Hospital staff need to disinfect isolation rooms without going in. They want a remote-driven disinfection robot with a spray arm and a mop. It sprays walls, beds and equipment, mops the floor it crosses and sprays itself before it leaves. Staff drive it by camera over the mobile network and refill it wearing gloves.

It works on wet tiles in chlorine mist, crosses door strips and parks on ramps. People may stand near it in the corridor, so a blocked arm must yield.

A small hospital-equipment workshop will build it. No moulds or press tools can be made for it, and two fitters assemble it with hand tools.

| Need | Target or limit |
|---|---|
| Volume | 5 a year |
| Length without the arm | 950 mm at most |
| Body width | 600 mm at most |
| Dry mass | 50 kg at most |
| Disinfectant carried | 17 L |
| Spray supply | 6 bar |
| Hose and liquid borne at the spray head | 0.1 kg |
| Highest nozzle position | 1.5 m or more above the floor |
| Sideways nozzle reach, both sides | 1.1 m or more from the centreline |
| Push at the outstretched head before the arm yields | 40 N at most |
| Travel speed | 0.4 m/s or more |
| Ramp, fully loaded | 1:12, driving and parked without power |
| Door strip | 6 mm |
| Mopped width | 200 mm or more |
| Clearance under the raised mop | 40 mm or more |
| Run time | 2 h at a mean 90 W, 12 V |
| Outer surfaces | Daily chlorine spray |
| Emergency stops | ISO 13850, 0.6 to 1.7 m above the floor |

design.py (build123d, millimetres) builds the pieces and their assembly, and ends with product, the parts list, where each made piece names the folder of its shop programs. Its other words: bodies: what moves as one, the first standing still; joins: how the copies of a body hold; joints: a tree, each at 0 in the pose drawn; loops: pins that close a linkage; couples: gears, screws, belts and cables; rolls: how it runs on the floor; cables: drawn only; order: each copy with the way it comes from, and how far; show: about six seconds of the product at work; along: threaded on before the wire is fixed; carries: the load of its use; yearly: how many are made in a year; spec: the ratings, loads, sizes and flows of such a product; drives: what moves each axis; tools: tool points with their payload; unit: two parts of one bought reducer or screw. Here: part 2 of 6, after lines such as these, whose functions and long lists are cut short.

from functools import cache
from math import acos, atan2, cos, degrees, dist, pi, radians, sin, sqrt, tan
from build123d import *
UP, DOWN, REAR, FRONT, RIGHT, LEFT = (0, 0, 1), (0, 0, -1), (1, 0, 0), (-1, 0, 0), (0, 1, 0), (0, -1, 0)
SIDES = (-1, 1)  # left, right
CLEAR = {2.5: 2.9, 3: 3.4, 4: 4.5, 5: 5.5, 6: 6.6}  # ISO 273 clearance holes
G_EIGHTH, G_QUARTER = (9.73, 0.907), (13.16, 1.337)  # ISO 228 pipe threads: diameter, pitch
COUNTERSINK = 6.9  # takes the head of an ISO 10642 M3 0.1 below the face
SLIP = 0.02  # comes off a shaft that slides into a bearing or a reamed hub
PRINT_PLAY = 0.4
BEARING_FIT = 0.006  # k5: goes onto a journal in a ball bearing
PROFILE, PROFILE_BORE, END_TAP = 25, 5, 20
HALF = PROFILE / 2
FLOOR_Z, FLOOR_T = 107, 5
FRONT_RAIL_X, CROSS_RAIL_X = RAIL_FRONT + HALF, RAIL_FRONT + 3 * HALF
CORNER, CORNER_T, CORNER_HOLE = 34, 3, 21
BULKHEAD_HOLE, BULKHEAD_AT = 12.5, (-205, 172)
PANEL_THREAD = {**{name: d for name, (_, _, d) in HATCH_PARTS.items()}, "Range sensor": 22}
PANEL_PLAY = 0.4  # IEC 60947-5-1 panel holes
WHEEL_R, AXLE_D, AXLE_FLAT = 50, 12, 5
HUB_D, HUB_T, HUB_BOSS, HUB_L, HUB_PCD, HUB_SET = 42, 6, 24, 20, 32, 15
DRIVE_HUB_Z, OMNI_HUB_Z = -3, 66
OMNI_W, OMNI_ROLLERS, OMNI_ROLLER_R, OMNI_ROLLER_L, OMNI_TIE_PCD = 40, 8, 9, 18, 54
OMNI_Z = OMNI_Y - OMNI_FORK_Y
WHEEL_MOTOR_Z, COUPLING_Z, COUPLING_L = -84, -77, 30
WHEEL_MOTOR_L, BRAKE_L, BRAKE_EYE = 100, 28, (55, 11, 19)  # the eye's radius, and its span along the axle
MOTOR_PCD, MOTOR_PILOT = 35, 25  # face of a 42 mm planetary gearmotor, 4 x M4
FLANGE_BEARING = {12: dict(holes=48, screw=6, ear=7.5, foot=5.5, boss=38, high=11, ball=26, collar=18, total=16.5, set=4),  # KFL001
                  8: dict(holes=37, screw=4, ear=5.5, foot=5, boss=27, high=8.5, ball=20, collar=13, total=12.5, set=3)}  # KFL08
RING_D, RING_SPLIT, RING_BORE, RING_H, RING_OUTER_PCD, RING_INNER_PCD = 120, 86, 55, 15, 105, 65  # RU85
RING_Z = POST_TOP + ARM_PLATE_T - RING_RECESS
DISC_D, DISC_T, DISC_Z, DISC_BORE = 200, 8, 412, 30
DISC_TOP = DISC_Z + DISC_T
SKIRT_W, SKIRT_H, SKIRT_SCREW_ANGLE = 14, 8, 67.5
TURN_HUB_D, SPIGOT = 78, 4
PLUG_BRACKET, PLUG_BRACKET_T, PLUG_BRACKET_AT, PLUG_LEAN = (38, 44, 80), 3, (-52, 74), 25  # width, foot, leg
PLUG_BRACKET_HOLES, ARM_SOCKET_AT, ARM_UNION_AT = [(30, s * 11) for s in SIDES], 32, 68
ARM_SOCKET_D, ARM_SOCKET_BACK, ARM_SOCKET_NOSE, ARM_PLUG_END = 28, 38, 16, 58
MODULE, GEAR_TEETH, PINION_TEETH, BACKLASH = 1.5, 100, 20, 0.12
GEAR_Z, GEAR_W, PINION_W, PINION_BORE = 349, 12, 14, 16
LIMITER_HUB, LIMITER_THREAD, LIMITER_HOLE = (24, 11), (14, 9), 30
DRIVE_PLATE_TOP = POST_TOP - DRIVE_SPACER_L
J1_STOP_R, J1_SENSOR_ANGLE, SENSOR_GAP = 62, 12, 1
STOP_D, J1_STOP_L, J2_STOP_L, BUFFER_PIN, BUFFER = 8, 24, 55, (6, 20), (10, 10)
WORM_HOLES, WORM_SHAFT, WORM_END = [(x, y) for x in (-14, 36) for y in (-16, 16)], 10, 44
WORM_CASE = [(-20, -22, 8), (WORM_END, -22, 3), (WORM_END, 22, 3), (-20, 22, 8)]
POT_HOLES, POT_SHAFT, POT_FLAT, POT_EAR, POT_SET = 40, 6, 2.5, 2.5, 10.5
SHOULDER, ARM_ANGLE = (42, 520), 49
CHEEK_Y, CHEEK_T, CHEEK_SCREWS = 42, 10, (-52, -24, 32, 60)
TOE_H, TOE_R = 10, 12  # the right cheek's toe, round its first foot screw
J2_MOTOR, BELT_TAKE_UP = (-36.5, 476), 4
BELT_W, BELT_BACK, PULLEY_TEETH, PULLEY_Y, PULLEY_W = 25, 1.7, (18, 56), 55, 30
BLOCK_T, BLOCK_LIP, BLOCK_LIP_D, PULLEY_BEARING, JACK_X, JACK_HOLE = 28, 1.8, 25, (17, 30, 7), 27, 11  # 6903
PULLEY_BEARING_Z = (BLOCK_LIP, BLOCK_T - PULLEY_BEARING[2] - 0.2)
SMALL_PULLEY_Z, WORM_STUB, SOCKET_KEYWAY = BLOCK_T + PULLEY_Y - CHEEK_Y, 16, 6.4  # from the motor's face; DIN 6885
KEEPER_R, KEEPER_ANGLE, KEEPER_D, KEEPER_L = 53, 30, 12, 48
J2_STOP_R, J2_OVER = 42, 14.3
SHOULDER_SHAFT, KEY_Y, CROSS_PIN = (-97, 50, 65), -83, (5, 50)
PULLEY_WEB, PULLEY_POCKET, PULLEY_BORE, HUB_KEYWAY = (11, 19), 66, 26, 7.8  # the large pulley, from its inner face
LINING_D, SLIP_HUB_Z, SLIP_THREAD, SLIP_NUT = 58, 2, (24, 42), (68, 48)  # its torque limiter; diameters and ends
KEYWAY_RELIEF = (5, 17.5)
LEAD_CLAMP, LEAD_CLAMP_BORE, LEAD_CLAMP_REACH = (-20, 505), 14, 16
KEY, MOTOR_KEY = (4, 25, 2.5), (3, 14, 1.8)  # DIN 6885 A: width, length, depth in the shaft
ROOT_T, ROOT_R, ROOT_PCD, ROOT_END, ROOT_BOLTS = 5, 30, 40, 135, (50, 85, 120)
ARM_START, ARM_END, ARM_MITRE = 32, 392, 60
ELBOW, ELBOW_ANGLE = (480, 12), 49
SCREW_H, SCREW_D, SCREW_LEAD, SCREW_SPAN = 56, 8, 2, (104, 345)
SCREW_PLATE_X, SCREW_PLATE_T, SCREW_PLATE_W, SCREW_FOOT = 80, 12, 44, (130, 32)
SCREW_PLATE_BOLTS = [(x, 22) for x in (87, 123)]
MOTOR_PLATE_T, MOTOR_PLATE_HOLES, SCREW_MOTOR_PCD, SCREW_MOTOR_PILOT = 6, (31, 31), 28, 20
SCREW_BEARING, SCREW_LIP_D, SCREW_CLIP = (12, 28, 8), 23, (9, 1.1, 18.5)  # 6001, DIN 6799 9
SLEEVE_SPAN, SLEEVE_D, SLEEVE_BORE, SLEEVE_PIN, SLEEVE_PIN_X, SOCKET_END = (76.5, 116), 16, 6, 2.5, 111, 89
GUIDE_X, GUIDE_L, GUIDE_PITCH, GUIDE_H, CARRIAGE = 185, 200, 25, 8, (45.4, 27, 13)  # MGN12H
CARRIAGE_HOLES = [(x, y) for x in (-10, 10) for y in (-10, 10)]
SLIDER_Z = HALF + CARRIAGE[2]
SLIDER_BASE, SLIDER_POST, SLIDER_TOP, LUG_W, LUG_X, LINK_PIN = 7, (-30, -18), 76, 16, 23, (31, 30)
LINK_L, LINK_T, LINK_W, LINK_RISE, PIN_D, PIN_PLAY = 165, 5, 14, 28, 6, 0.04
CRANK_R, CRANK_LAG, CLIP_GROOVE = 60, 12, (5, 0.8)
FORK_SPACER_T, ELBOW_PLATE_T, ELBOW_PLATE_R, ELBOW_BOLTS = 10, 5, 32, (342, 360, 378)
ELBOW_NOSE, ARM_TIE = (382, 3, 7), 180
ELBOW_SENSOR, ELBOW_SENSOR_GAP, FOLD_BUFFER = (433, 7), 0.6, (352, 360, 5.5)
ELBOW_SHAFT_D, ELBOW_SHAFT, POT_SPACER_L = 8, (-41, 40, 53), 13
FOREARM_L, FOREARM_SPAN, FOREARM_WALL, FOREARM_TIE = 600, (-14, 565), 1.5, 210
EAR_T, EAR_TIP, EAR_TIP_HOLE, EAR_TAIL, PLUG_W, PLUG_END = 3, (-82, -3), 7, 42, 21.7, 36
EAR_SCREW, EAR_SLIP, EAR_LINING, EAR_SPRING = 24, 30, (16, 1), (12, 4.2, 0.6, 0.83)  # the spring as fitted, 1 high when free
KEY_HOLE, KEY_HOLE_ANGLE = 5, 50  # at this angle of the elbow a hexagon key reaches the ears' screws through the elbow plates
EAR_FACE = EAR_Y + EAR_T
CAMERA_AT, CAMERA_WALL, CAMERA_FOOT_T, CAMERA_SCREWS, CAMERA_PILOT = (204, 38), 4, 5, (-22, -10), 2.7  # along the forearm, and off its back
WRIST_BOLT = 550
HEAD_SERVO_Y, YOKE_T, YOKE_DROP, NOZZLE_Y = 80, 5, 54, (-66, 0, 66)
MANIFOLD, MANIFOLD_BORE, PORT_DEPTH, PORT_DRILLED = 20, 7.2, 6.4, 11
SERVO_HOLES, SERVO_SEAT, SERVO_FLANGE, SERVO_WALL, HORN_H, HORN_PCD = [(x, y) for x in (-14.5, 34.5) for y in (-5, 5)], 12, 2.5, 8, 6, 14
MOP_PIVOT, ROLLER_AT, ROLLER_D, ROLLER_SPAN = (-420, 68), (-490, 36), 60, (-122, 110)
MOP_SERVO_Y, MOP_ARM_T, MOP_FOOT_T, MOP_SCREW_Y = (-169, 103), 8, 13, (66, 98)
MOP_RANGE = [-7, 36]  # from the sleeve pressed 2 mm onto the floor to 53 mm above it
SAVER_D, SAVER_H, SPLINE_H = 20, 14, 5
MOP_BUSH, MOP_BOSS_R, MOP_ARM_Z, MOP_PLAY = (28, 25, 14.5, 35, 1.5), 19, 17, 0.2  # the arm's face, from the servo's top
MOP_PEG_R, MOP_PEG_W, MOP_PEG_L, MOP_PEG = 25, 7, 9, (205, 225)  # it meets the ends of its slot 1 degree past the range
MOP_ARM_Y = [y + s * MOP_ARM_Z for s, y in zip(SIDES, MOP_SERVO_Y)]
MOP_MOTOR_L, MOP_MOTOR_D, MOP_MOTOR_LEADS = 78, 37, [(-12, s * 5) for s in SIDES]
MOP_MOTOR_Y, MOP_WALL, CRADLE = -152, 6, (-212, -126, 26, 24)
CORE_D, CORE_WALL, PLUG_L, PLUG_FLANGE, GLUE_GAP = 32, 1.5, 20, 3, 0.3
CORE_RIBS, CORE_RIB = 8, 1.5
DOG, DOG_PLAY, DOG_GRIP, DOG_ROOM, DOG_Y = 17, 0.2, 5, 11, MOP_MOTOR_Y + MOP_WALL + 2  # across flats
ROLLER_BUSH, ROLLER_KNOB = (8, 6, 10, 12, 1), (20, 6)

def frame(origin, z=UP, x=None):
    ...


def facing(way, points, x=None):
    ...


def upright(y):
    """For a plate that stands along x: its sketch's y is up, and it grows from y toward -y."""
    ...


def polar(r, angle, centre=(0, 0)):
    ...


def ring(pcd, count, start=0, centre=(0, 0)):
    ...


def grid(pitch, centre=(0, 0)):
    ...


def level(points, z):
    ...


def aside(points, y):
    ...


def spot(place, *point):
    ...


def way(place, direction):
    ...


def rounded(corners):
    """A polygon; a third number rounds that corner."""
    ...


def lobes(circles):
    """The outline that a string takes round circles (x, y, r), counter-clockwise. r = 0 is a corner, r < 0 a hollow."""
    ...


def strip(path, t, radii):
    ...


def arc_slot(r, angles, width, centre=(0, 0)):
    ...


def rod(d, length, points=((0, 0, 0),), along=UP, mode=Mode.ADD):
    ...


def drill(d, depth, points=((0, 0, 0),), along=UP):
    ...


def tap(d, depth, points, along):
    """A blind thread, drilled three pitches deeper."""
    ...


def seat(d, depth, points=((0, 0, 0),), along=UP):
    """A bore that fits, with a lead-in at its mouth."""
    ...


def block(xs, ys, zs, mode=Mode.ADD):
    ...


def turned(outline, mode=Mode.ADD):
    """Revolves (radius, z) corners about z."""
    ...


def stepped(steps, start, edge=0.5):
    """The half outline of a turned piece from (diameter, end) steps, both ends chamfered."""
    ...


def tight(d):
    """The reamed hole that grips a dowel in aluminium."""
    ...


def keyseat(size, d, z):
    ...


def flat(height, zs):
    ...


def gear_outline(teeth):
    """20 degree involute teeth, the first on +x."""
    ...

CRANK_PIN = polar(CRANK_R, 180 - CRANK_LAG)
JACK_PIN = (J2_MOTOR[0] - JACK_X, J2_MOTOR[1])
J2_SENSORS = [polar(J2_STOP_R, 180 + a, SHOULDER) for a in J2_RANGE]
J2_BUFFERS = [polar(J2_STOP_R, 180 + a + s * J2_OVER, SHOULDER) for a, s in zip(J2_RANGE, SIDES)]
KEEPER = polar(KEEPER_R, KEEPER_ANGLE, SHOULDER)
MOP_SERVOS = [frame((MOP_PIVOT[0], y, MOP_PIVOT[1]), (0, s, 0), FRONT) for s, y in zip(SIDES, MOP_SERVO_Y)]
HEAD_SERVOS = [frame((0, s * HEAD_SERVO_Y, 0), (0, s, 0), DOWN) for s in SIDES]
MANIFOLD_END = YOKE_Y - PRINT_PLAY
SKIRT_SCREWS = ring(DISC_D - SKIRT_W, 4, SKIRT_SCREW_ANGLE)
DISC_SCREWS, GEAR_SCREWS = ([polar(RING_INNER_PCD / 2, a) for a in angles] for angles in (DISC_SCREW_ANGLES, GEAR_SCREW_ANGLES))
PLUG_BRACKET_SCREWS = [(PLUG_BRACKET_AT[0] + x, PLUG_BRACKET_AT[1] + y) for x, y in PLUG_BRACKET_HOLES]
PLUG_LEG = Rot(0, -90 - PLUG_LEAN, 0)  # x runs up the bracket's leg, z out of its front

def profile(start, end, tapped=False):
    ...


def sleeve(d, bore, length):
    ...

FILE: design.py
@cache
def make_turntable_gear():
    top = RING_Z - GEAR_Z
    with BuildPart() as part:
        extrude(gear_outline(GEAR_TEETH), GEAR_W)
        turned(stepped([(TURN_HUB_D, top), (RING_BORE - 2 * SLIP, top + SPIGOT)], 0))
        seat(POT_SHAFT, top + SPIGOT)
        drill(CLEAR[5], top, level(GEAR_SCREWS, 0))
        seat(tight(STOP_D), GEAR_W, [(-J1_STOP_R, 0, 0)])
    return part.part


@cache
def make_pinion():
    """Gripped between the linings of the torque limiter, so that a knock on the arm can't strip the worm."""
    with BuildPart() as part:
        extrude(gear_outline(PINION_TEETH), PINION_W)
        seat(PINION_BORE, PINION_W)
    return part.part


@cache
def make_pot_pin():
    """Round, so that the potentiometer can be set to the middle of its track."""
    low = DRIVE_PLATE_TOP - GEAR_Z - 1
    with BuildPart() as part:
        turned(stepped([(POT_SHAFT - SLIP, 0), (POT_SHAFT + 0.03, 15)], low))
    return part.part


@cache
def make_turntable_hub():
    high = DISC_Z - RING_Z - RING_H
    with BuildPart() as part:
        turned(stepped([(RING_BORE - 2 * SLIP, 0), (TURN_HUB_D, high), (DISC_BORE - 2 * SLIP, high + SPIGOT)], -SPIGOT))
        drill(CLEAR[5], high, level(DISC_SCREWS, 0))
    return part.part


CHEEK_FEET = [(x, s * (CHEEK_Y + CHEEK_T / 2)) for s in SIDES for x in CHEEK_SCREWS]


@cache
def make_turntable_disc():
    with BuildPart() as part:
        rod(DISC_D, DISC_T)
        seat(DISC_BORE, DISC_T)
        drill(CLEAR[5], DISC_T, level(DISC_SCREWS + CHEEK_FEET, 0))
        drill(CLEAR[4], DISC_T, level(SKIRT_SCREWS, 0))
        drill(4, DISC_T, level(PLUG_BRACKET_SCREWS, 0))
    return part.part


@cache
def make_turntable_skirt():
    """The drum that the cables wrap on. It runs 2 above the deck, so none slips under the disc."""
    with BuildPart() as part:
        rod(DISC_D, SKIRT_H)
        drill(DISC_D - 2 * SKIRT_W, SKIRT_H)
        drill(4, SKIRT_H, level(SKIRT_SCREWS, 0))
    return part.part


@cache
def make_plug_bracket():
    """Takes the pull of the leads and the hose on the deck. It leans, so that they leave at the height of the skirt."""
    width, foot, leg = PLUG_BRACKET
    with BuildPart() as part:
        extrude(Plane.XZ * strip([polar(leg, 90 + PLUG_LEAN), (0, 0), (foot, 0)], PLUG_BRACKET_T, [4]), width / 2, both=True)
        for up, d in ((ARM_SOCKET_AT, ARM_SOCKET_D + PANEL_PLAY), (ARM_UNION_AT, BULKHEAD_HOLE)):
            drill(d, PLUG_BRACKET_T, [spot(PLUG_LEG, up, 0, 0)], way(PLUG_LEG, DOWN))
        drill(CLEAR[4], PLUG_BRACKET_T, level(PLUG_BRACKET_HOLES, 0))
    return part.part


# ---------------------------------------------------------------- J2

def cheek_holes():
    drill(AXLE_D + 4, CHEEK_T, [(*SHOULDER, 0)])
    drill(6, CHEEK_T, level(ring(FLANGE_BEARING[AXLE_D]["holes"], 2, 0, SHOULDER), 0))
    tap(5, 14, [(x, DISC_TOP, CHEEK_T / 2) for x in CHEEK_SCREWS], RIGHT)


@cache
def make_left_cheek():
    x, z = J2_MOTOR
    with BuildPart() as part:
        extrude(lobes([(-70, DISC_TOP, 0), (80, DISC_TOP, 0), (*KEEPER, 10), (*SHOULDER, 36), (x - 36, z + 16, 10), (x - 36, z - 16, 10)]), CHEEK_T)
        cheek_holes()
        drill(5, CHEEK_T, [(*KEEPER, 0)])
        with BuildSketch():  # slots, to tension the belt
            with Locations([(x - u, z + v) for u, v in WORM_HOLES]):
                SlotCenterToCenter(BELT_TAKE_UP, CLEAR[4])
            with Locations(J2_MOTOR):
                SlotCenterToCenter(BELT_TAKE_UP, 23)
        extrude(amount=CHEEK_T, mode=Mode.SUBTRACT)
        seat(tight(BUFFER_PIN[0]), CHEEK_T, [(*JACK_PIN, CHEEK_T)], DOWN)
    return part.part


@cache
def make_right_cheek():
    toe = CHEEK_SCREWS[0]
    with BuildPart() as part:
        extrude(lobes([(toe - TOE_R, DISC_TOP, 0), (80, DISC_TOP, 0), (*SHOULDER, 36), (16, 512, 48), (-50, 462, -20), (toe, DISC_TOP + TOE_H, TOE_R)]), CHEEK_T)
        cheek_holes()
        drill(8, CHEEK_T, level(J2_SENSORS, 0))  # M8 x 1
        seat(tight(BUFFER_PIN[0]), CHEEK_T, level(J2_BUFFERS, CHEEK_T), DOWN)
        drill(3, CHEEK_T, level(ring(POT_HOLES, 2, 90, SHOULDER) + [LEAD_CLAMP], 0))
    return part.part


@cache
def make_pulley_block():
    """Its two bearings take the belt's pull off the gearmotor, whose face is z = 0. A jack screw against the cheek's pin sets the tension."""
    with BuildPart() as part:
        extrude(rounded(WORM_CASE), BLOCK_T)
        seat(PULLEY_BEARING[1], BLOCK_T - BLOCK_LIP, [(0, 0, BLOCK_T)], DOWN)
        drill(BLOCK_LIP_D, BLOCK_LIP)
        drill(CLEAR[4], BLOCK_T, level(WORM_HOLES, 0))
        drill(JACK_HOLE, BLOCK_T, [(JACK_X, 0, 0)])
        drill(5, WORM_END - JACK_X, [(WORM_END, 0, BLOCK_T - 5)], FRONT)
    return part.part


JOURNAL = PULLEY_BEARING[0] + BEARING_FIT
PULLEY_SHAFT_STEPS = [(JOURNAL, PULLEY_BEARING_Z[0] + PULLEY_BEARING[2]), (20, PULLEY_BEARING_Z[1]), (JOURNAL, BLOCK_T + 1), (16, SMALL_PULLEY_Z), (AXLE_D - SLIP, SMALL_PULLEY_Z + PULLEY_W)]


@cache
def make_pulley_shaft():
    """The motor's shaft slides into its keyed socket, and gives it torque only."""
    with BuildPart() as part:
        turned(stepped(PULLEY_SHAFT_STEPS, 1))
        seat(WORM_SHAFT, WORM_STUB + 4, [(0, 0, 1)])
        drill(WORM_SHAFT - 0.2, WORM_STUB + 5, [(0, 0, 1)])
        block((-MOTOR_KEY[0] / 2, MOTOR_KEY[0] / 2), (0, SOCKET_KEYWAY), (0, WORM_STUB), Mode.SUBTRACT)
        drill(KEYWAY_RELIEF[0], WORM_SHAFT, [(0, 0, KEYWAY_RELIEF[1])], RIGHT)  # the slotting tool runs out into it
        keyseat(KEY, AXLE_D, SMALL_PULLEY_Z + PULLEY_W / 2)
    return part.part


@cache
def make_belt_keeper():
    return sleeve(KEEPER_D, CLEAR[5], KEEPER_L)


@cache
def make_shoulder_shaft():
    """Its own z is the arm's y."""
    start, step, end = SHOULDER_SHAFT
    with BuildPart() as part:
        turned(stepped([(AXLE_D - SLIP, step), (POT_SHAFT - SLIP, end)], start))
        flat(POT_FLAT, (step + 1, end))
        drill(CROSS_PIN[0], AXLE_D, [(0, -AXLE_D / 2, 0)], RIGHT)  # square to the arm, so that a drift reaches the pin
        keyseat(KEY, AXLE_D, KEY_Y)
    return part.part


@cache
def make_shoulder_hub():
    with BuildPart() as part:
        turned(stepped([(2 * ROOT_R - 2, HALF)], -HALF))
        seat(AXLE_D, PROFILE, [(0, 0, -HALF)])
        drill(CLEAR[5], PROFILE, level(ring(ROOT_PCD, 4, 45), -HALF))
        drill(CROSS_PIN[0], 2 * ROOT_R, [(0, -ROOT_R, 0)], RIGHT)
    return part.part


@cache
def make_root_plate():
    with BuildPart() as part:
        extrude(lobes([(-J2_STOP_R, 0, 10), (0, 0, ROOT_R), (50, -14 - 30, -30), (ROOT_END - 6, -8, 6), (*SCREW_PLATE_BOLTS[1], 9), (0, 0, ROOT_R)]), ROOT_T)
        drill(AXLE_D + 1, ROOT_T)
        drill(CLEAR[5], ROOT_T, level(ring(ROOT_PCD, 4, 45) + [(s, 0) for s in ROOT_BOLTS] + SCREW_PLATE_BOLTS, 0))
        seat(tight(STOP_D), ROOT_T, [(-J2_STOP_R, 0, 0)])
    return part.part


# ---------------------------------------------------------------- upper arm and J3

@cache
def make_upper_arm():
    run = PROFILE * tan(radians(ARM_MITRE))
    with BuildPart() as part:
        profile(ARM_START, ARM_END + run)
        split(bisect_by=Plane((ARM_END, 0, 0), z_dir=(-PROFILE, 0, run)))  # the mitre lets the forearm fold, and stops it at 19 degrees
        drill(CLEAR[5], PROFILE, [(x, -HALF, 0) for x in ROOT_BOLTS + ELBOW_BOLTS], RIGHT)
    return part.part


def screw_plate_outline():
    (toe, high), back, top = SCREW_FOOT, SCREW_PLATE_X + SCREW_PLATE_T, SCREW_H + SCREW_PLATE_W / 2
    return rounded([(SCREW_PLATE_X, HALF), (toe, HALF), (toe, high, 6), (back, high, 8.5), (back, top), (SCREW_PLATE_X, top)])


@cache
def make_screw_plate():
    """The screw's fixed bearing sits in its head, between a lip and the motor plate. Its foot stands on the arm, between the root plates."""
    (_, outer, width), centre, half = SCREW_BEARING, (SCREW_PLATE_X, 0, SCREW_H), SCREW_PLATE_W / 2
    with BuildPart() as part:
        extrude(Plane.XZ * screw_plate_outline(), half, both=True)
        for s in SIDES:
            block((SCREW_PLATE_X, SCREW_FOOT[0]), (s * HALF, s * half), (0, SCREW_H - half), Mode.SUBTRACT)
            block((SCREW_PLATE_X + SCREW_PLATE_T, SCREW_FOOT[0]), (s * HALF, s * half), (0, SCREW_H), Mode.SUBTRACT)
        seat(outer, width, [centre], REAR)
        drill(SCREW_LIP_D, SCREW_PLATE_T, [centre], REAR)
        drill(3, SCREW_PLATE_T, [(SCREW_PLATE_X, y, z) for y, z in grid(MOTOR_PLATE_HOLES, (0, SCREW_H))], REAR)
        drill(CLEAR[5], PROFILE, aside(SCREW_PLATE_BOLTS, -HALF), RIGHT)
    return part.part


@cache
def make_motor_plate():
    """z = 0 is the face of the 36 mm gearmotor."""
    with BuildPart() as part:
        with BuildSketch():
            RectangleRounded(SCREW_PLATE_W, SCREW_PLATE_W, 4)
        extrude(amount=MOTOR_PLATE_T)
        drill(SCREW_MOTOR_PILOT, MOTOR_PLATE_T)
        drill(CLEAR[3], MOTOR_PLATE_T, level(grid(MOTOR_PLATE_HOLES), 0))
        with Locations(level(ring(SCREW_MOTOR_PCD, 4), MOTOR_PLATE_T)):
            CounterSinkHole(CLEAR[3] / 2, COUNTERSINK / 2, MOTOR_PLATE_T, 90)
    return part.part


def socket_outline():
    """A D, 0.05 clear of the motor's flatted shaft all round."""
    r, high = SLEEVE_BORE / 2 + 0.05, SLEEVE_BORE / 2 - 0.45
    gap = degrees(acos(high / r))
    return [polar(r, 90 + gap + (360 - 2 * gap) * k / 32) for k in range(33)]


@cache
def make_screw_coupling():
    """Pinned to the screw, and held in the fixed bearing by its shoulder and a clip. The motor's flatted shaft floats in it, free of thrust.
    The D opens into the screw's wider bore, so the broach passes right through."""
    (start, end), (d, _, width), (groove, clip, _), x = SLEEVE_SPAN, SCREW_BEARING, SCREW_CLIP, SCREW_PLATE_X
    with BuildPart() as part:
        turned(stepped([(d - SLIP, x - clip - 0.05), (groove, x), (d + BEARING_FIT, x + width), (SLEEVE_D, end)], start))
        d_bore = socket_outline()
        with BuildSketch(Plane.XY.offset(start)):
            with BuildLine():
                ThreePointArc(d_bore[0], d_bore[len(d_bore) // 2], d_bore[-1])
                Line(d_bore[-1], d_bore[0])
            make_face()
        extrude(amount=SOCKET_END - start, dir=UP, mode=Mode.SUBTRACT)
        turned([(0, SOCKET_END - 1.4), (SCREW_D / 2 - 0.1, SOCKET_END), (SCREW_D / 2 - 0.1, end), (0, end)], Mode.SUBTRACT)
        seat(SCREW_D, end - SCREW_SPAN[0] + 1, [(0, 0, end)], DOWN)
        drill(SLEEVE_PIN, SLEEVE_D, [(0, -SLEEVE_D / 2, SLEEVE_PIN_X)], RIGHT)
    return part.part


def slider_outline():
    (back, front), (x, h), deck = SLIDER_POST, LINK_PIN, SLIDER_Z + SLIDER_BASE
    return rounded([(back, SLIDER_Z), (x + 6, SLIDER_Z, 3), (x + 6, h + 6, 5), (LUG_X - 2, h + 6, 2), (LUG_X - 7, deck, 5), (front, deck, 4.5), (front, SLIDER_TOP, 3), (back, SLIDER_TOP, 3)])


@cache
def make_slider():
    (back, front), width = SLIDER_POST, CARRIAGE[1]
    with BuildPart() as part:
        extrude(Plane.XZ * slider_outline(), width / 2, both=True)
        for s in SIDES:
            block((LUG_X, LUG_X + 20), (s * LUG_W / 2, s * width), (0, SCREW_H), Mode.SUBTRACT)
        seat(PIN_D, LUG_W, [(LINK_PIN[0], -LUG_W / 2, LINK_PIN[1])], RIGHT)
        drill(CLEAR[3], SLIDER_BASE, level(CARRIAGE_HOLES, SLIDER_Z))
        drill(10.5, front - back, [(back, 0, SCREW_H)], REAR)
        drill(3, front - back, [(back, 0, SCREW_H + s * 8) for s in SIDES], REAR)
    return part.part


@cache
def make_elbow_link():
    """Bowed, to pass over the elbow when the arm folds."""
    with BuildPart() as part:
        with BuildSketch():
            SlotArc(Edge.make_three_point_arc((0, 0), (LINK_L / 2, LINK_RISE), (LINK_L, 0)), LINK_W)
        extrude(amount=LINK_T)
        seat(PIN_D, LINK_T, [(0, 0, LINK_T), (LINK_L, 0, LINK_T)], DOWN)
    return part.part


def link_pin(grip):
    """With a groove for a DIN 6799 5 clip."""
    with BuildPart() as part:
        d = PIN_D - PIN_PLAY
        turned(stepped([(10, 0), (d, grip), (CLIP_GROOVE[0], grip + CLIP_GROOVE[1]), (d, grip + 2)], -1.5, 0.3))
    return part.part


SLIDER_GRIP, CRANK_GRIP = LUG_W + 2 * LINK_T + 0.9, 2 * EAR_FACE + 0.6


@cache
def make_slider_pin():
    return link_pin(SLIDER_GRIP)


@cache
def make_crank_pin():
    return link_pin(CRANK_GRIP)


@cache
def make_link_spacer():
    return sleeve(12, PIN_D + 0.2, LUG_W)


@cache
def make_elbow_spacer():
    """The ear lands on its nose at 178 degrees, before the links reach dead centre at 187."""
    with BuildPart() as part:
        extrude(lobes([(ELBOW_BOLTS[0], 0, 8), (ELBOW_BOLTS[-1], 0, 8), ELBOW_NOSE]), FORK_SPACER_T)
        drill(CLEAR[5], FORK_SPACER_T, [(x, 0, 0) for x in ELBOW_BOLTS])
    return part.part


@cache
def make_left_elbow_plate():
    with BuildPart() as part:
        extrude(lobes([(ELBOW_BOLTS[0] - 2, 0, HALF), (*ELBOW, ELBOW_PLATE_R), (ELBOW[0] - 90, HALF + 80, -80)]), ELBOW_PLATE_T)
        drill(CLEAR[5], ELBOW_PLATE_T, [(x, 0, 0) for x in ELBOW_BOLTS])
        drill(ELBOW_SHAFT_D + 3, ELBOW_PLATE_T, [(*ELBOW, 0)])
        drill(4, ELBOW_PLATE_T, level(ring(FLANGE_BEARING[ELBOW_SHAFT_D]["holes"], 2, 0, ELBOW), 0))
        drill(KEY_HOLE, ELBOW_PLATE_T, [(*polar(EAR_SCREW, 180 + KEY_HOLE_ANGLE, ELBOW), 0)])
    return part.part


@cache
def make_right_elbow_plate():
    """It carries the potentiometer, and a limit switch that the ear covers at both ends of the range."""
    with BuildPart() as part:
        add(make_left_elbow_plate())
        drill(3, ELBOW_PLATE_T, level(ring(POT_HOLES, 2, 90, ELBOW), 0))
        drill(8, ELBOW_PLATE_T, [(*ELBOW_SENSOR, 0)])  # M8 x 1
    return part.part


@cache
def make_elbow_shaft():
    """Its own z is the forearm's y; the flats face the ears' tips."""
    start, step, end = ELBOW_SHAFT
    with BuildPart() as part:
        turned(stepped([(ELBOW_SHAFT_D - SLIP, step), (POT_SHAFT - SLIP, end)], start))
        flat(POT_FLAT, (step + 0.4, end))
        flat(ELBOW_SHAFT_D / 2 - 1, (-5, 5))
    return part.part


@cache
def make_pot_spacer():
    return sleeve(7, CLEAR[3], POT_SPACER_L)


# ---------------------------------------------------------------- forearm and head

@cache
def make_forearm():
    start, end = FOREARM_SPAN
    with BuildPart() as part:
        with BuildSketch(Plane.YZ.offset(start)):
            Rectangle(PROFILE, PROFILE)
            Rectangle(PROFILE - 2 * FOREARM_WALL, PROFILE - 2 * FOREARM_WALL, mode=Mode.SUBTRACT)
        extrude(amount=end - start)
        drill(ELBOW_SHAFT_D + 1, PROFILE, [(0, -HALF, 0)], RIGHT)
        drill(CLEAR[4], PROFILE, [(x, -HALF, 0) for x in (EAR_SCREW, WRIST_BOLT)], RIGHT)
        drill(CAMERA_PILOT, FOREARM_WALL, [(CAMERA_AT[0] + x, HALF, 0) for x in CAMERA_SCREWS], LEFT)
    return part.part


@cache
def make_elbow_plug():
    start = FOREARM_SPAN[0]
    with BuildPart() as part:
        extrude(rounded([(start, -PLUG_W / 2, 1), (PLUG_END, -PLUG_W / 2, 1), (PLUG_END, PLUG_W / 2, 1), (start, PLUG_W / 2, 1)]), PLUG_W)
        seat(ELBOW_SHAFT_D, PLUG_W, [(0, 0, PLUG_W)], DOWN)
        drill(4, PLUG_W, [(EAR_SCREW, 0, 0)])
        drill(5, -start, [(start, 0, PLUG_W / 2)], REAR)
    return part.part


@cache
def make_elbow_ear():
    """It turns on the elbow shaft, and drives the forearm through two linings that a disc spring presses on its slot.
    Both ears slip at 12 N m (4 faces, friction 0.35, 360 N, radius 24), which is 18 N at the head, by 30 degrees either way."""
    lower, upper = [(*polar(EAR_SCREW, s * EAR_SLIP), 8.5) for s in SIDES]
    with BuildPart() as part:
        extrude(lobes([(*EAR_TIP, 11), (-45, -50, -40), lower, (EAR_TAIL, 0, HALF), upper, (*CRANK_PIN, 11)]), EAR_T)
        extrude(arc_slot(EAR_SCREW, (-EAR_SLIP, EAR_SLIP), CLEAR[4]), EAR_T, dir=UP, mode=Mode.SUBTRACT)
        seat(ELBOW_SHAFT_D, EAR_T, [(0, 0, EAR_T)], DOWN)
        seat(PIN_D, EAR_T, [(*CRANK_PIN, EAR_T)], DOWN)
        drill(EAR_TIP_HOLE, EAR_T, [(*EAR_TIP, 0)])
    return part.part


@cache
def make_camera_bracket():
    """Reaches over the leads on the forearm's back; its camera sees the head in every pose. x = 0 is its front."""
    up, side, r = CAMERA_AT[1], HALF + CAMERA_FOOT_T, 15
    with BuildPart() as part:
        extrude(Plane.YZ * rounded([(HALF, -10), (side, -10), (side, up + r, r - 1), (-r, up + r, r - 1), (-r, up - r, r - 1), (HALF, up - r, 2)]), CAMERA_WALL, dir=FRONT)
        extrude(upright(side) * rounded([(0, -10), (0, up - r), (min(CAMERA_SCREWS) - 6, 6, 4), (min(CAMERA_SCREWS) - 6, -10, 4)]), CAMERA_FOOT_T, dir=LEFT)
        drill(PANEL_THREAD["Camera"] + PANEL_PLAY, CAMERA_WALL, [(0, 0, up)], FRONT)
        drill(4, CAMERA_FOOT_T, [(x, HALF, 0) for x in CAMERA_SCREWS], RIGHT)
    return part.part


def servo_seat(place, behind=False):
    """The window and the pilot holes of a 40 x 20 servo; behind: it comes from behind the wall."""
    with Locations(place * Pos(10, 0, -13.5 if behind else -26)):
        Box(41, 21, 28, mode=Mode.SUBTRACT)
    drill(2.6, SERVO_WALL, [spot(place, x, y, SERVO_FLANGE * behind - SERVO_SEAT) for x, y in SERVO_HOLES], way(place, UP if behind else DOWN))


@cache
def make_wrist_bracket():
    """About the head's axis."""
    end, face = FOREARM_SPAN[1] - FOREARM_L, HEAD_SERVO_Y - SERVO_SEAT
    inside = HALF - FOREARM_WALL - 0.25
    with BuildPart() as part:
        block((end - 30, end), (-inside, inside), (-inside, inside))
        extrude(Plane.XZ * rounded([(end, -HALF), (14, -HALF, 4), (14, 26), (-14, 26), (end, HALF)]), HALF, both=True)
        block((-14, 14), (-face, face), (18, 26))
        for y in (face, SERVO_WALL - face):
            extrude(upright(y) * rounded([(-14, -39, 4), (14, -39, 4), (14, 26), (-14, 26)]), SERVO_WALL)
        for place in HEAD_SERVOS:
            servo_seat(place)
        drill(CLEAR[4], PROFILE, [(WRIST_BOLT - FOREARM_L, -HALF, 0)], RIGHT)
    return part.part


@cache
def make_yoke_arm():
    """Screwed to a servo's horn; one end of the manifold is bonded in its square socket."""
    with BuildPart() as part:
        extrude(lobes([(0, 0, 12), (YOKE_DROP - 10, -10, 3), (YOKE_DROP + 10, -10, 3), (YOKE_DROP + 10, 10, 3), (YOKE_DROP - 10, 10, 3)]), YOKE_T)
        with BuildSketch():
            with Locations((YOKE_DROP, 0)):
                RectangleRounded(MANIFOLD + 6, MANIFOLD + 6, 3)
                Rectangle(MANIFOLD + PRINT_PLAY, MANIFOLD + PRINT_PLAY, mode=Mode.SUBTRACT)
        extrude(amount=-YOKE_T)
        drill(16, YOKE_T, [(YOKE_DROP, 0, 0)])
        drill(CLEAR[3], YOKE_T, level(ring(HORN_PCD, 4, 45), 0))
    return part.part


NOZZLE_PORTS = facing(REAR, [(MANIFOLD / 2, y, 0) for y in NOZZLE_Y], DOWN)
INLET_PORT = Pos(0, NOZZLE_Y[-1] / 2, MANIFOLD / 2)
END_PORTS = [frame((0, s * MANIFOLD_END, 0), (0, s, 0), REAR) for s in SIDES]


@cache
def make_manifold():
    """Six G1/8 ports (ISO 228) on one bore. PVC, which bears chlorine."""
    core = round(G_EIGHTH[0] - G_EIGHTH[1], 1)
    with BuildPart() as part:
        Box(MANIFOLD, 2 * MANIFOLD_END, MANIFOLD)
        drill(MANIFOLD_BORE, 2 * MANIFOLD_END, [(0, -MANIFOLD_END, 0)], RIGHT)
        for port in NOZZLE_PORTS + [INLET_PORT] + END_PORTS:
            drill(G_EIGHTH[0], PORT_DEPTH, [spot(port, 0, 0, 0)], way(port, DOWN))
            drill(core, PORT_DRILLED, [spot(port, 0, 0, 0)], way(port, DOWN))
    return part.part


# ---------------------------------------------------------------- mop

def mop_y(k, z):
    """So far outside the top of mop servo k."""
    return MOP_SERVO_Y[k] + SIDES[k] * z


def mop_extrude(k, sketch, start, end, mode=Mode.ADD):
    extrude(upright(mop_y(k, start)) * sketch, end - start, dir=(0, SIDES[k], 0), mode=mode)

def servo_block(k, inner, foot):
    """A white block round the servo; foot is the y span of its bar under the front rail.
    Its boss carries the mop arm in a bush and stops it at both ends, so the servo gives torque only."""
    s, (x, z), out = SIDES[k], MOP_PIVOT, (0, SIDES[k], 0)
    seat_z, boss_z = SERVO_FLANGE - SERVO_SEAT, MOP_ARM_Z - MOP_PLAY - MOP_BUSH[4]
    face, back = mop_y(k, 0.5), x + MOP_BOSS_R
    swing = (MOP_PEG[0] - MOP_RANGE[1], MOP_PEG[1] - MOP_RANGE[0])
    with BuildPart() as part:
        block((x - 40, back), (face, mop_y(k, seat_z)), (z - 17, z + 17))
        block((x - 26, back), (face, inner), (z + 11, z + 28))
        block((x - 34, back), (face, inner), (z - 17, z - 11))
        block((back - 15, back), (face, s * foot[0]), (z + 11, FLOOR_Z))
        block((back, FRONT_RAIL_X + 10), (s * foot[0], s * foot[1]), (FLOOR_Z - MOP_FOOT_T, FLOOR_Z))
        mop_extrude(k, lobes([(x, z, MOP_BOSS_R), *[(*polar(MOP_PEG_R, a, MOP_PIVOT), 9) for a in (swing[0], sum(swing) / 2, swing[1])]]), seat_z, boss_z)
        servo_seat(MOP_SERVOS[k], behind=True)
        drill(MOP_BUSH[0], boss_z - 0.5, [(x, face, z)], out)
        mop_extrude(k, arc_slot(MOP_PEG_R, swing, MOP_PEG_W + 2 * PRINT_PLAY, MOP_PIVOT), MOP_ARM_Z - MOP_PEG_L - 1, boss_z, Mode.SUBTRACT)
        drill(CLEAR[5], MOP_FOOT_T, [(FRONT_RAIL_X, s * y, FLOOR_Z) for y in MOP_SCREW_Y], DOWN)
    return part.part


def mop_journal(k):
    """The arm's hollow journal round the servo saver, and its peg for the block's slot."""
    (x, z), out = MOP_PIVOT, (0, SIDES[k], 0)
    rod(MOP_BUSH[1] - MOP_PLAY, MOP_ARM_Z - 1, [(x, mop_y(k, 1), z)], out)
    drill(SAVER_D + PRINT_PLAY, SAVER_H - 1, [(x, mop_y(k, 1), z)], out)
    mop_extrude(k, arc_slot(MOP_PEG_R, MOP_PEG, MOP_PEG_W, MOP_PIVOT), MOP_ARM_Z - MOP_PEG_L, MOP_ARM_Z)
    drill(CLEAR[3], MOP_ARM_Z + MOP_ARM_T - SAVER_H, aside(ring(HORN_PCD, 4, 45, MOP_PIVOT), mop_y(k, SAVER_H)), out)


@cache
def make_left_servo_block():
    return servo_block(0, mop_y(0, -39), (56, 108))


@cache
def make_right_servo_block():
    return servo_block(1, mop_y(1, -39), (56, 108))


@cache
def make_left_mop_arm():
    y, (x, z), (outer, inner, r, under) = MOP_ARM_Y[0], ROLLER_AT, CRADLE
    wall = MOP_MOTOR_Y + MOP_WALL
    with BuildPart() as part:
        extrude(upright(y) * lobes([(*MOP_PIVOT, 15), (x + 30, z + 42, -22), (x + 14, z + 2, 12), (x + 12, z - 11, 12)]), MOP_ARM_T)
        extrude(upright(inner) * rounded([(x - r, z - under, 22), (x + r, z - under, 8), (x + r, z + r - 2, 8), (x - r, z + r - 2, 8)]), inner - outer)
        block((x - r, x + r - 4), (outer, MOP_MOTOR_Y), (z - 4, z + r), Mode.SUBTRACT)
        block((x, x + r), (outer, y - MOP_ARM_T), (z - 4, z + r), Mode.SUBTRACT)
        drill(43, MOP_MOTOR_Y - outer, [(x, outer, z)], RIGHT)
        drill(43, inner - wall, [(x, wall, z)], RIGHT)
        drill(MOTOR_PILOT + 0.6, MOP_WALL, [(x, MOP_MOTOR_Y, z)], RIGHT)
        drill(CLEAR[4], MOP_WALL, aside(ring(MOTOR_PCD, 4, 45, ROLLER_AT), MOP_MOTOR_Y), RIGHT)
        drill(6, r, [(x, MOP_MOTOR_Y + 14, z)], DOWN)  # for the set screw's key, and a drain
        mop_journal(0)
    return part.part


@cache
def make_right_mop_arm():
    y = MOP_ARM_Y[1] + MOP_ARM_T
    with BuildPart() as part:
        extrude(upright(y) * lobes([(*MOP_PIVOT, 15), (*ROLLER_AT, 20)]), MOP_ARM_T)
        drill(9, MOP_ARM_T, aside([ROLLER_AT], y), LEFT)  # heat-set insert M8
        mop_journal(1)
    return part.part


CORE_L, CORE_BORE = ROLLER_SPAN[1] - ROLLER_SPAN[0], CORE_D - 2 * CORE_WALL


def core_outline():
    """Ribs that bite into the sleeve, and let it slide off lengthwise."""
    pitch = 360 / CORE_RIBS
    corners = [(0, -5), (CORE_RIB, -1.5), (CORE_RIB, 1.5), (0, 5), *[(0, 5 + (pitch - 10) * k / 4) for k in (1, 2, 3)]]
    return [polar(CORE_D / 2 + rise, pitch * k + a) for k in range(CORE_RIBS) for rise, a in corners]


@cache
def make_roller_core():
    with BuildPart() as part:
        extrude(rounded(core_outline()), CORE_L)
        drill(CORE_BORE, CORE_L)
    return part.part


DOG_L = ROLLER_SPAN[0] - PLUG_FLANGE + DOG_GRIP - DOG_Y
ROLLER_GAP = MOP_ARM_Y[1] - ROLLER_SPAN[1] - PLUG_FLANGE - ROLLER_BUSH[4]  # with the pin out, the roller shifts so far and leaves the dog


@cache
def make_drive_dog():
    with BuildPart() as part:
        hexagon(DOG, 0, DOG_L)
        seat(8, DOG_L)
        drill(4, DOG / 2, [(0, -DOG / 2, 6)], RIGHT)
    return part.part


@cache
def make_drive_plug():
    """z = 0 is the core's end."""
    with BuildPart() as part:
        turned(stepped([(CORE_D, 0), (CORE_BORE - GLUE_GAP, PLUG_L)], -PLUG_FLANGE))
        seat(DOG, DOG_ROOM, [(0, 0, -PLUG_FLANGE)])
        hexagon(DOG + DOG_PLAY, -PLUG_FLANGE, DOG_GRIP, Mode.SUBTRACT)
    return part.part


@cache
def make_idle_plug():
    with BuildPart() as part:
        turned(stepped([(CORE_BORE - GLUE_GAP, 0), (CORE_D, PLUG_FLANGE)], -PLUG_L))
        seat(ROLLER_BUSH[0], ROLLER_BUSH[2] + 3, [(0, 0, PLUG_FLANGE)], DOWN)
        drill(ROLLER_BUSH[0] - 0.2, ROLLER_BUSH[2] + 4, [(0, 0, PLUG_FLANGE)], DOWN)
    return part.part


PIN_RELIEF, PIN_THREAD_END = (6.2, 2), MOP_ARM_T + ROLLER_GAP - 0.4


@cache
def make_roller_pin():
    """Unscrewed by its knurled head, it frees the roller, and the sleeve draws off. z = 0 is the arm's outer face."""
    (d, high), (_, journal, length, *_) = ROLLER_KNOB, ROLLER_BUSH
    with BuildPart() as part:
        turned(stepped([(journal - 0.1, -PIN_THREAD_END), (8, -PIN_RELIEF[1]), (PIN_RELIEF[0], 0), (d, high)], -PIN_THREAD_END - length))
    return part.part


# ---------------------------------------------------------------- standard parts

SOCKET_KEY = {2.5: 2, 3: 2.5, 4: 3, 5: 4, 6: 5, 8: 6}
NUT = {4: (7, 3.2), 5: (8, 4.7), 6: (10, 5.2), 8: (13, 4), 12: (17, 4), 16: (22, 5), 22: (28, 5), 28: (34, 5)}  # across flats, height


def hexagon(across, z, height, mode=Mode.ADD):
    extrude(Plane.XY.offset(z) * rounded(ring(across / cos(pi / 6), 6)), height, mode=mode)


@cache
def cap_screw(d, length):
    head = {3: 5.5, 4: 7, 5: 8.5, 6: 10, 8: 13}[d] / 2
    with BuildPart() as part:
        turned([(0, -length), (d / 2 - 0.4, -length), (d / 2, 0.4 - length), (d / 2, 0), (head, 0), (head, d - 0.4), (head - 0.4, d), (0, d)])
        hexagon(SOCKET_KEY[d], d, -0.55 * d, Mode.SUBTRACT)
    return part.part


@cache
def button_screw(d, length):
    head, high = {2.5: 4.7, 3: 5.7, 4: 7.6, 5: 9.5, 6: 10.5}[d] / 2, 0.55 * d
    with BuildPart() as part:
        turned([(0, -length), (d / 2, -length), (d / 2, 0), (head, 0), (head, 0.15 * high), (0.85 * head, 0.6 * high), (0.45 * head, high), (0, high)])
        hexagon(0.6 * d, high, -0.35 * d, Mode.SUBTRACT)
    return part.part


@cache
def hex_bolt(d, length):
    with BuildPart() as part:
        hexagon(NUT[d][0], 0, 0.7 * d)
        rod(d, length, along=DOWN)
    return part.part


@cache
def sunk_screw(d, length):
    head = 1.12 * d
    with BuildPart() as part:
        turned([(0, -length), (d / 2, -length), (d / 2, d / 2 - head), (head, 0), (0, 0)])
        hexagon(2 * d / 3, 0, -0.45 * d, Mode.SUBTRACT)
    return part.part


@cache
def tapping_screw():
    with BuildPart() as part:
        turned([(0, -9.5), (0.35, -9.5), (1.75, -6.7), (1.75, 0), (3.3, 0), (3.3, 1.7), (2.25, 2.9), (0, 2.9)])
        block((-1.7, 1.7), (-0.4, 0.4), (1.4, 2.9), Mode.SUBTRACT)
        block((-0.4, 0.4), (-1.7, 1.7), (1.4, 2.9), Mode.SUBTRACT)
    return part.part


@cache
def set_screw(d, length):
    with BuildPart() as part:
        turned([(0, -length), (0.38 * d, -length), (d / 2, 0.12 * d - length), (d / 2, 0), (0, 0)])
        hexagon(d / 2, 0, -0.39 * length, Mode.SUBTRACT)
    return part.part


@cache
def threaded_rod(d, length):
    with BuildPart() as part:
        rod(d, length, along=DOWN)
    return part.part


@cache
def nut(d, insert=0):
    across, high = NUT[d]
    with BuildPart() as part:
        hexagon(across, 0, high)
        if insert:
            rod(across - 0.6, high + insert)
        drill(d, high + insert)
    return part.part


@cache
def bush(d, bore, length, flange=0, flange_t=0):
    """Washers, standoffs, clinch nuts and plain bushes; the flange lies under z = 0."""
    with BuildPart() as part:
        rod(d, length)
        if flange:
            rod(flange, flange_t, along=DOWN)
        drill(bore, length + flange_t, [(0, 0, -flange_t)])
    return part.part


@cache
def dowel(d, length):
    with BuildPart() as part:
        turned(stepped([(d, length)], 0, d / 10))
    return part.part


@cache
def insert(d, length):
    with BuildPart() as part:
        rod(d + 1, length, along=DOWN)
        drill(d, length, along=DOWN)
    return part.part


@cache
def clip(groove, t, outer):
    with BuildPart() as part:
        rod(outer, t)
        drill(groove, t)
        block((0, outer), (-0.41 * groove, 0.41 * groove), (0, t), Mode.SUBTRACT)
    return part.part


@cache
def disc_spring(d, bore, t, high):
    with BuildPart() as part:
        turned([(bore / 2, high - t), (d / 2, 0), (d / 2, t), (bore / 2, high)])
    return part.part


def race_d(size):
    return size[0] + 0.32 * (size[1] - size[0])


@cache
def inner_ring(size):
    return bush(race_d(size), size[0], size[2])


@cache
def outer_ring(size):
    """With its balls and its two sunken seals."""
    bore, outer, width = size
    with BuildPart() as part:
        add(bush(outer, race_d(size), width))
        drill(bore + 0.75 * (outer - bore), 0.3, [(0, 0, 0), (0, 0, width - 0.3)])
    return part.part


@cache
def spring_pin(d, length):
    with BuildPart() as part:
        turned(stepped([(d + 0.03, length)], 0, d / 10))
        drill(0.55 * d, length)
    return part.part


@cache
def parallel_key(size):
    with BuildPart() as part:
        with BuildSketch():
            SlotOverall(size[1], size[0])
        extrude(amount=size[0])
    return part.part


@cache
def slot_nut(d):
    """z = 0 is the profile's face; x runs along the slot. Its spring ball keeps it where it is put."""
    half = [(3.1, -0.4), (3.1, -2), (6.6, -2), (6.6, -3.5), (4, -6)]
    with BuildPart() as part:
        extrude(Plane.YZ * rounded(half + [(-y, z) for y, z in half[::-1]]), 6, both=True)
        drill(d, 6, along=DOWN)
        rod(2.4, 1.5, [(4.4, 0, -6)], DOWN)
    return part.part


@cache
def make_corner_bracket():
    with BuildPart() as part:
        extrude(Plane.XZ * rounded([(0, 0), (CORNER, 0), (CORNER, CORNER_T), (CORNER_T, CORNER), (0, CORNER)]), 11, both=True)
        block((CORNER_T, CORNER), (-8.5, 8.5), (CORNER_T, CORNER), Mode.SUBTRACT)
        drill(CLEAR[5], CORNER_T, [(CORNER_HOLE, 0, 0)])
        drill(CLEAR[5], CORNER_T, [(0, 0, CORNER_HOLE)], REAR)
    return part.part


@cache
def bearing_housing(d):
    size = FLANGE_BEARING[d]
    ears = ring(size["holes"], 2)
    with BuildPart() as part:
        extrude(lobes([(*ears[0], size["ear"]), (0, 0, size["boss"] / 2), (*ears[1], size["ear"]), (0, 0, size["boss"] / 2)]), size["foot"])
        rod(size["boss"] - 2, size["high"])
        drill(size["ball"], size["high"])
        drill(size["screw"] + 1, size["foot"], level(ears, 0))
    return part.part


def collar_screw_z(d):
    return (FLANGE_BEARING[d]["high"] + FLANGE_BEARING[d]["total"]) / 2


@cache
def bearing_insert(d):
    size = FLANGE_BEARING[d]
    with BuildPart() as part:
        turned(stepped([(size["ball"], size["high"]), (size["collar"], size["total"])], 1, 0.3))
        drill(d, size["total"])
        drill(size["set"], size["collar"] / 2, [(0, 0, collar_screw_z(d))], RIGHT)
    return part.part


@cache
def make_ring_outer():
    with BuildPart() as part:
        turned(stepped([(RING_D, RING_H)], 0))
        drill(RING_SPLIT, RING_H)
        drill(CLEAR[5], RING_H, level(ring(RING_OUTER_PCD, 8, 22.5), 0))
        drill(9.5, 5.5, level(ring(RING_OUTER_PCD, 8, 22.5), RING_H), DOWN)
    return part.part


@cache
def make_ring_inner():
    with BuildPart() as part:
        rod(RING_SPLIT, RING_H)
        drill(RING_BORE, RING_H)
        drill(5, RING_H, level(ring(RING_INNER_PCD, 8), 0))
    return part.part


@cache
def make_drive_wheel():
    """z = 0 is the face for the hub."""
    with BuildPart() as part:
        turned([(0, 0), (37, 0), (39, -12), (WHEEL_R, -12, 5), (WHEEL_R, 18, 5), (39, 18), (37, 6), (0, 6)])
        drill(AXLE_D, 6)
        drill(CLEAR[4], 6, level(ring(HUB_PCD, 3, 30), 0))
    return part.part


OMNI_ROLLER_PLACES = [Rot(0, 0, 360 * (k + row / 2) / OMNI_ROLLERS) * frame((0, WHEEL_R - OMNI_ROLLER_R, (0.5 - row) * OMNI_W / 2), REAR)
                      for row in (0, 1) for k in range(OMNI_ROLLERS)]


@cache
def make_omni_wheel():
    face = OMNI_HUB_Z - OMNI_Z
    with BuildPart() as part:
        turned(stepped([(2 * WHEEL_R - 5, OMNI_W / 2)], -OMNI_W / 2, 4))
        with Locations(*OMNI_ROLLER_PLACES):
            Cylinder(OMNI_ROLLER_R + 2, OMNI_ROLLER_L, mode=Mode.SUBTRACT)
        drill(HUB_D + 2, OMNI_W / 2 + face, [(0, 0, -OMNI_W / 2)])
        drill(AXLE_D, OMNI_W, [(0, 0, -OMNI_W / 2)])
        drill(CLEAR[4], OMNI_W, level(ring(HUB_PCD, 3, 30), -OMNI_W / 2))
        drill(8, OMNI_W, level(ring(HUB_PCD, 3, 30), face + 19))
        drill(5, 3, level(ring(OMNI_TIE_PCD, 4, 20), OMNI_W / 2), DOWN)  # over the screws that tie its plates
        turned([(WHEEL_R - 4, -0.4), (WHEEL_R, -0.4), (WHEEL_R, 0.4), (WHEEL_R - 4, 0.4)], Mode.SUBTRACT)  # the seam between its two rows
    return part.part


@cache
def make_omni_roller():
    end, r = OMNI_ROLLER_L / 2, OMNI_ROLLER_R
    with BuildPart() as part:
        with BuildSketch(Plane.XZ):
            with BuildLine():
                ThreePointArc((r - 1, -end), (r, 0), (r - 1, end))
                Polyline((r - 1, end), (0, end), (0, -end), (r - 1, -end))
            make_face()
        revolve(axis=Axis.Z)
    return part.part


@cache
def gearmotor(d, gear_l, can_d, length, pilot, pcd, screw, shaft):
    """z = 0 is its face."""
    with BuildPart() as part:
        turned(stepped([(13, 4 - length), (can_d, -gear_l), (d, 0), (pilot, 2)], -length))
        drill(shaft, 12, [(0, 0, -10)])
        drill(screw, 8, level(ring(pcd, 4, 45), 0), DOWN)
    return part.part


@cache
def make_wheel_brake():
    """On the motor's tail. The release cable draws the levers of both brakes together, which frees the wheels."""
    reach, near, far = BRAKE_EYE
    with BuildPart() as part:
        turned(stepped([(41, 0)], -BRAKE_L))
        drill(13, 4, along=DOWN)
        block((18, reach), (-1.5, 1.5), (-far, -near))
        rod(10, far - near, [(reach, 0, -far)])
        drill(2, far - near, [(reach, 0, -far)])
    return part.part


@cache
def make_mop_motor():
    with BuildPart() as part:
        add(gearmotor(42, 30, MOP_MOTOR_D, MOP_MOTOR_L, MOTOR_PILOT, MOTOR_PCD, 4, 8))
        block((-9, 9), (15, 20), (12 - MOP_MOTOR_L, 16 - MOP_MOTOR_L), Mode.SUBTRACT)  # the slot over its brushes
    return part.part


@cache
def make_motor_boot():
    """Shrunk over the mop motor's tail and leads, it seals the brush slot. z = 0 is the motor's end."""
    wall, d = 0.5, MOP_MOTOR_D
    with BuildPart() as part:
        turned(stepped([(13 + 2 * wall, 4 - wall), (d + 2 * wall, 24)], -wall, 0.2))
        turned(stepped([(13, 4), (d, 25)], 0), Mode.SUBTRACT)
        drill(2.5, 5, level(MOP_MOTOR_LEADS, 0))
    return part.part


@cache
def output_shaft(d, length, round_l=4):
    with BuildPart() as part:
        turned(stepped([(d, length)], -10))
        flat(d / 2 - 0.5, (round_l, length))
    return part.part


@cache
def make_keyed_shaft():
    with BuildPart() as part:
        turned(stepped([(WORM_SHAFT - SLIP, WORM_STUB)], -10))
        keyseat(MOTOR_KEY, WORM_SHAFT, WORM_STUB / 2)
    return part.part


@cache
def make_worm_motor():
    with BuildPart() as part:
        extrude(rounded(WORM_CASE), -38)
        rod(36, 56, [(WORM_END, 0, -19)], REAR)
        rod(14, 60, [(WORM_END, 0, -19)], REAR)
        drill(WORM_SHAFT, 10, along=DOWN)
        drill(4, 10, level(WORM_HOLES, 0), DOWN)
    return part.part


@cache
def make_limiter_hub():
    """z = 0 is the lining under the pinion."""
    (d, length), (thread_d, thread_l) = LIMITER_HUB, LIMITER_THREAD
    with BuildPart() as part:
        turned(stepped([(d, 0), (PINION_BORE - 0.04, PINION_W - 0.5), (thread_d, PINION_W + thread_l)], -length))
        drill(WORM_SHAFT, length + PINION_W + thread_l, [(0, 0, -length)])
        drill(5, d / 2, [(0, d / 2, -length / 2)], LEFT)
    return part.part


@cache
def make_limiter_nut():
    """With the upper lining and the disc springs."""
    with BuildPart() as part:
        rod(LIMITER_HUB[0], 4)
        hexagon(19, 4, 4)
        drill(LIMITER_THREAD[0], 8)
    return part.part


@cache
def make_wheel_coupling():
    d, length = 26, COUPLING_L
    with BuildPart() as part:
        turned(stepped([(d, length / 2 - 1), (d - 2, length / 2 + 1), (d, length)], 0))
        drill(8, length / 2)
        drill(AXLE_D, length / 2, [(0, 0, length)], DOWN)
        for along in (RIGHT, REAR):
            drill(5, d / 2, [(0, 0, 6), (0, 0, length - 6)], along)
    return part.part


def keyed_bore(length):
    block((-KEY[0] / 2, KEY[0] / 2), (0, HUB_KEYWAY), (0, length), Mode.SUBTRACT)
    drill(AXLE_D, length)


def pulley_r(teeth):
    return 5 * teeth / (2 * pi) - 0.57  # HTD 5M


@cache
def pulley(teeth):
    r = pulley_r(teeth)
    with BuildPart() as part:
        with BuildSketch():
            Circle(r)
            with PolarLocations(r - 0.55, teeth):
                Circle(1.6, mode=Mode.SUBTRACT)
        extrude(amount=PULLEY_W)
        rod(2 * r + 5, 1.5, [(0, 0, 0), (0, 0, PULLEY_W - 1.5)])
        if teeth == max(PULLEY_TEETH):
            drill(PULLEY_POCKET, PULLEY_WEB[0])
            drill(PULLEY_POCKET, PULLEY_W, [(0, 0, PULLEY_WEB[1])])
            drill(PULLEY_BORE, PULLEY_W)
        else:
            drill(3, r, [(0, 0, PULLEY_W / 2)], REAR)
            keyed_bore(PULLEY_W)
    return part.part


SLIP_SET_Z = (SLIP_HUB_Z + PULLEY_WEB[0]) / 2


@cache
def make_shoulder_limiter_hub():
    """Keyed to the shoulder shaft. The large pulley's web is gripped between its lining and the nut's."""
    with BuildPart() as part:
        turned(stepped([(LINING_D, PULLEY_WEB[0]), (PULLEY_BORE - 0.04, PULLEY_WEB[1] - 0.5), SLIP_THREAD], SLIP_HUB_Z))
        keyed_bore(SLIP_THREAD[1])
        drill(5, LINING_D / 2, [(0, 0, SLIP_SET_Z)], REAR)
    return part.part


@cache
def make_shoulder_limiter_nut():
    """With the outer lining and the disc springs; a key in its centre sets the torque."""
    (d, top), (thread_d, thread_end), web, rim = SLIP_NUT, SLIP_THREAD, PULLEY_WEB[1], PULLEY_W + 1
    with BuildPart() as part:
        turned([(0, web), (LINING_D / 2, web), (LINING_D / 2, rim), (d / 2, rim), (d / 2 - 2, top, 9), (0, top)])
        drill(thread_d, thread_end + 1)
        hexagon(10, top, thread_end - top, Mode.SUBTRACT)
    return part.part


@cache
def make_belt():
    wheels = list(zip((J2_MOTOR, SHOULDER), map(pulley_r, PULLEY_TEETH)))
    with BuildPart() as part:
        extrude(lobes([(*at, r + BELT_BACK) for at, r in wheels]), BELT_W)
        extrude(lobes([(*at, r) for at, r in wheels]), BELT_W, mode=Mode.SUBTRACT)
    return part.part


@cache
def make_pot():
    with BuildPart() as part:
        extrude(lobes([(*p, 4) for p in ring(POT_HOLES, 2)]), POT_EAR)
        rod(32, 8)
        drill(12, 8)
        drill(CLEAR[3], POT_EAR, level(ring(POT_HOLES, 2), 0))
    return part.part


@cache
def make_pot_rotor():
    """It slides onto the shaft and is held by a set screw in its collar."""
    with BuildPart() as part:
        rod(12, 12.5, [(0, 0, 0.5)])
        drill(POT_SHAFT, 13)
        drill(3, 6, [(0, 0, POT_SET)], RIGHT)
    return part.part
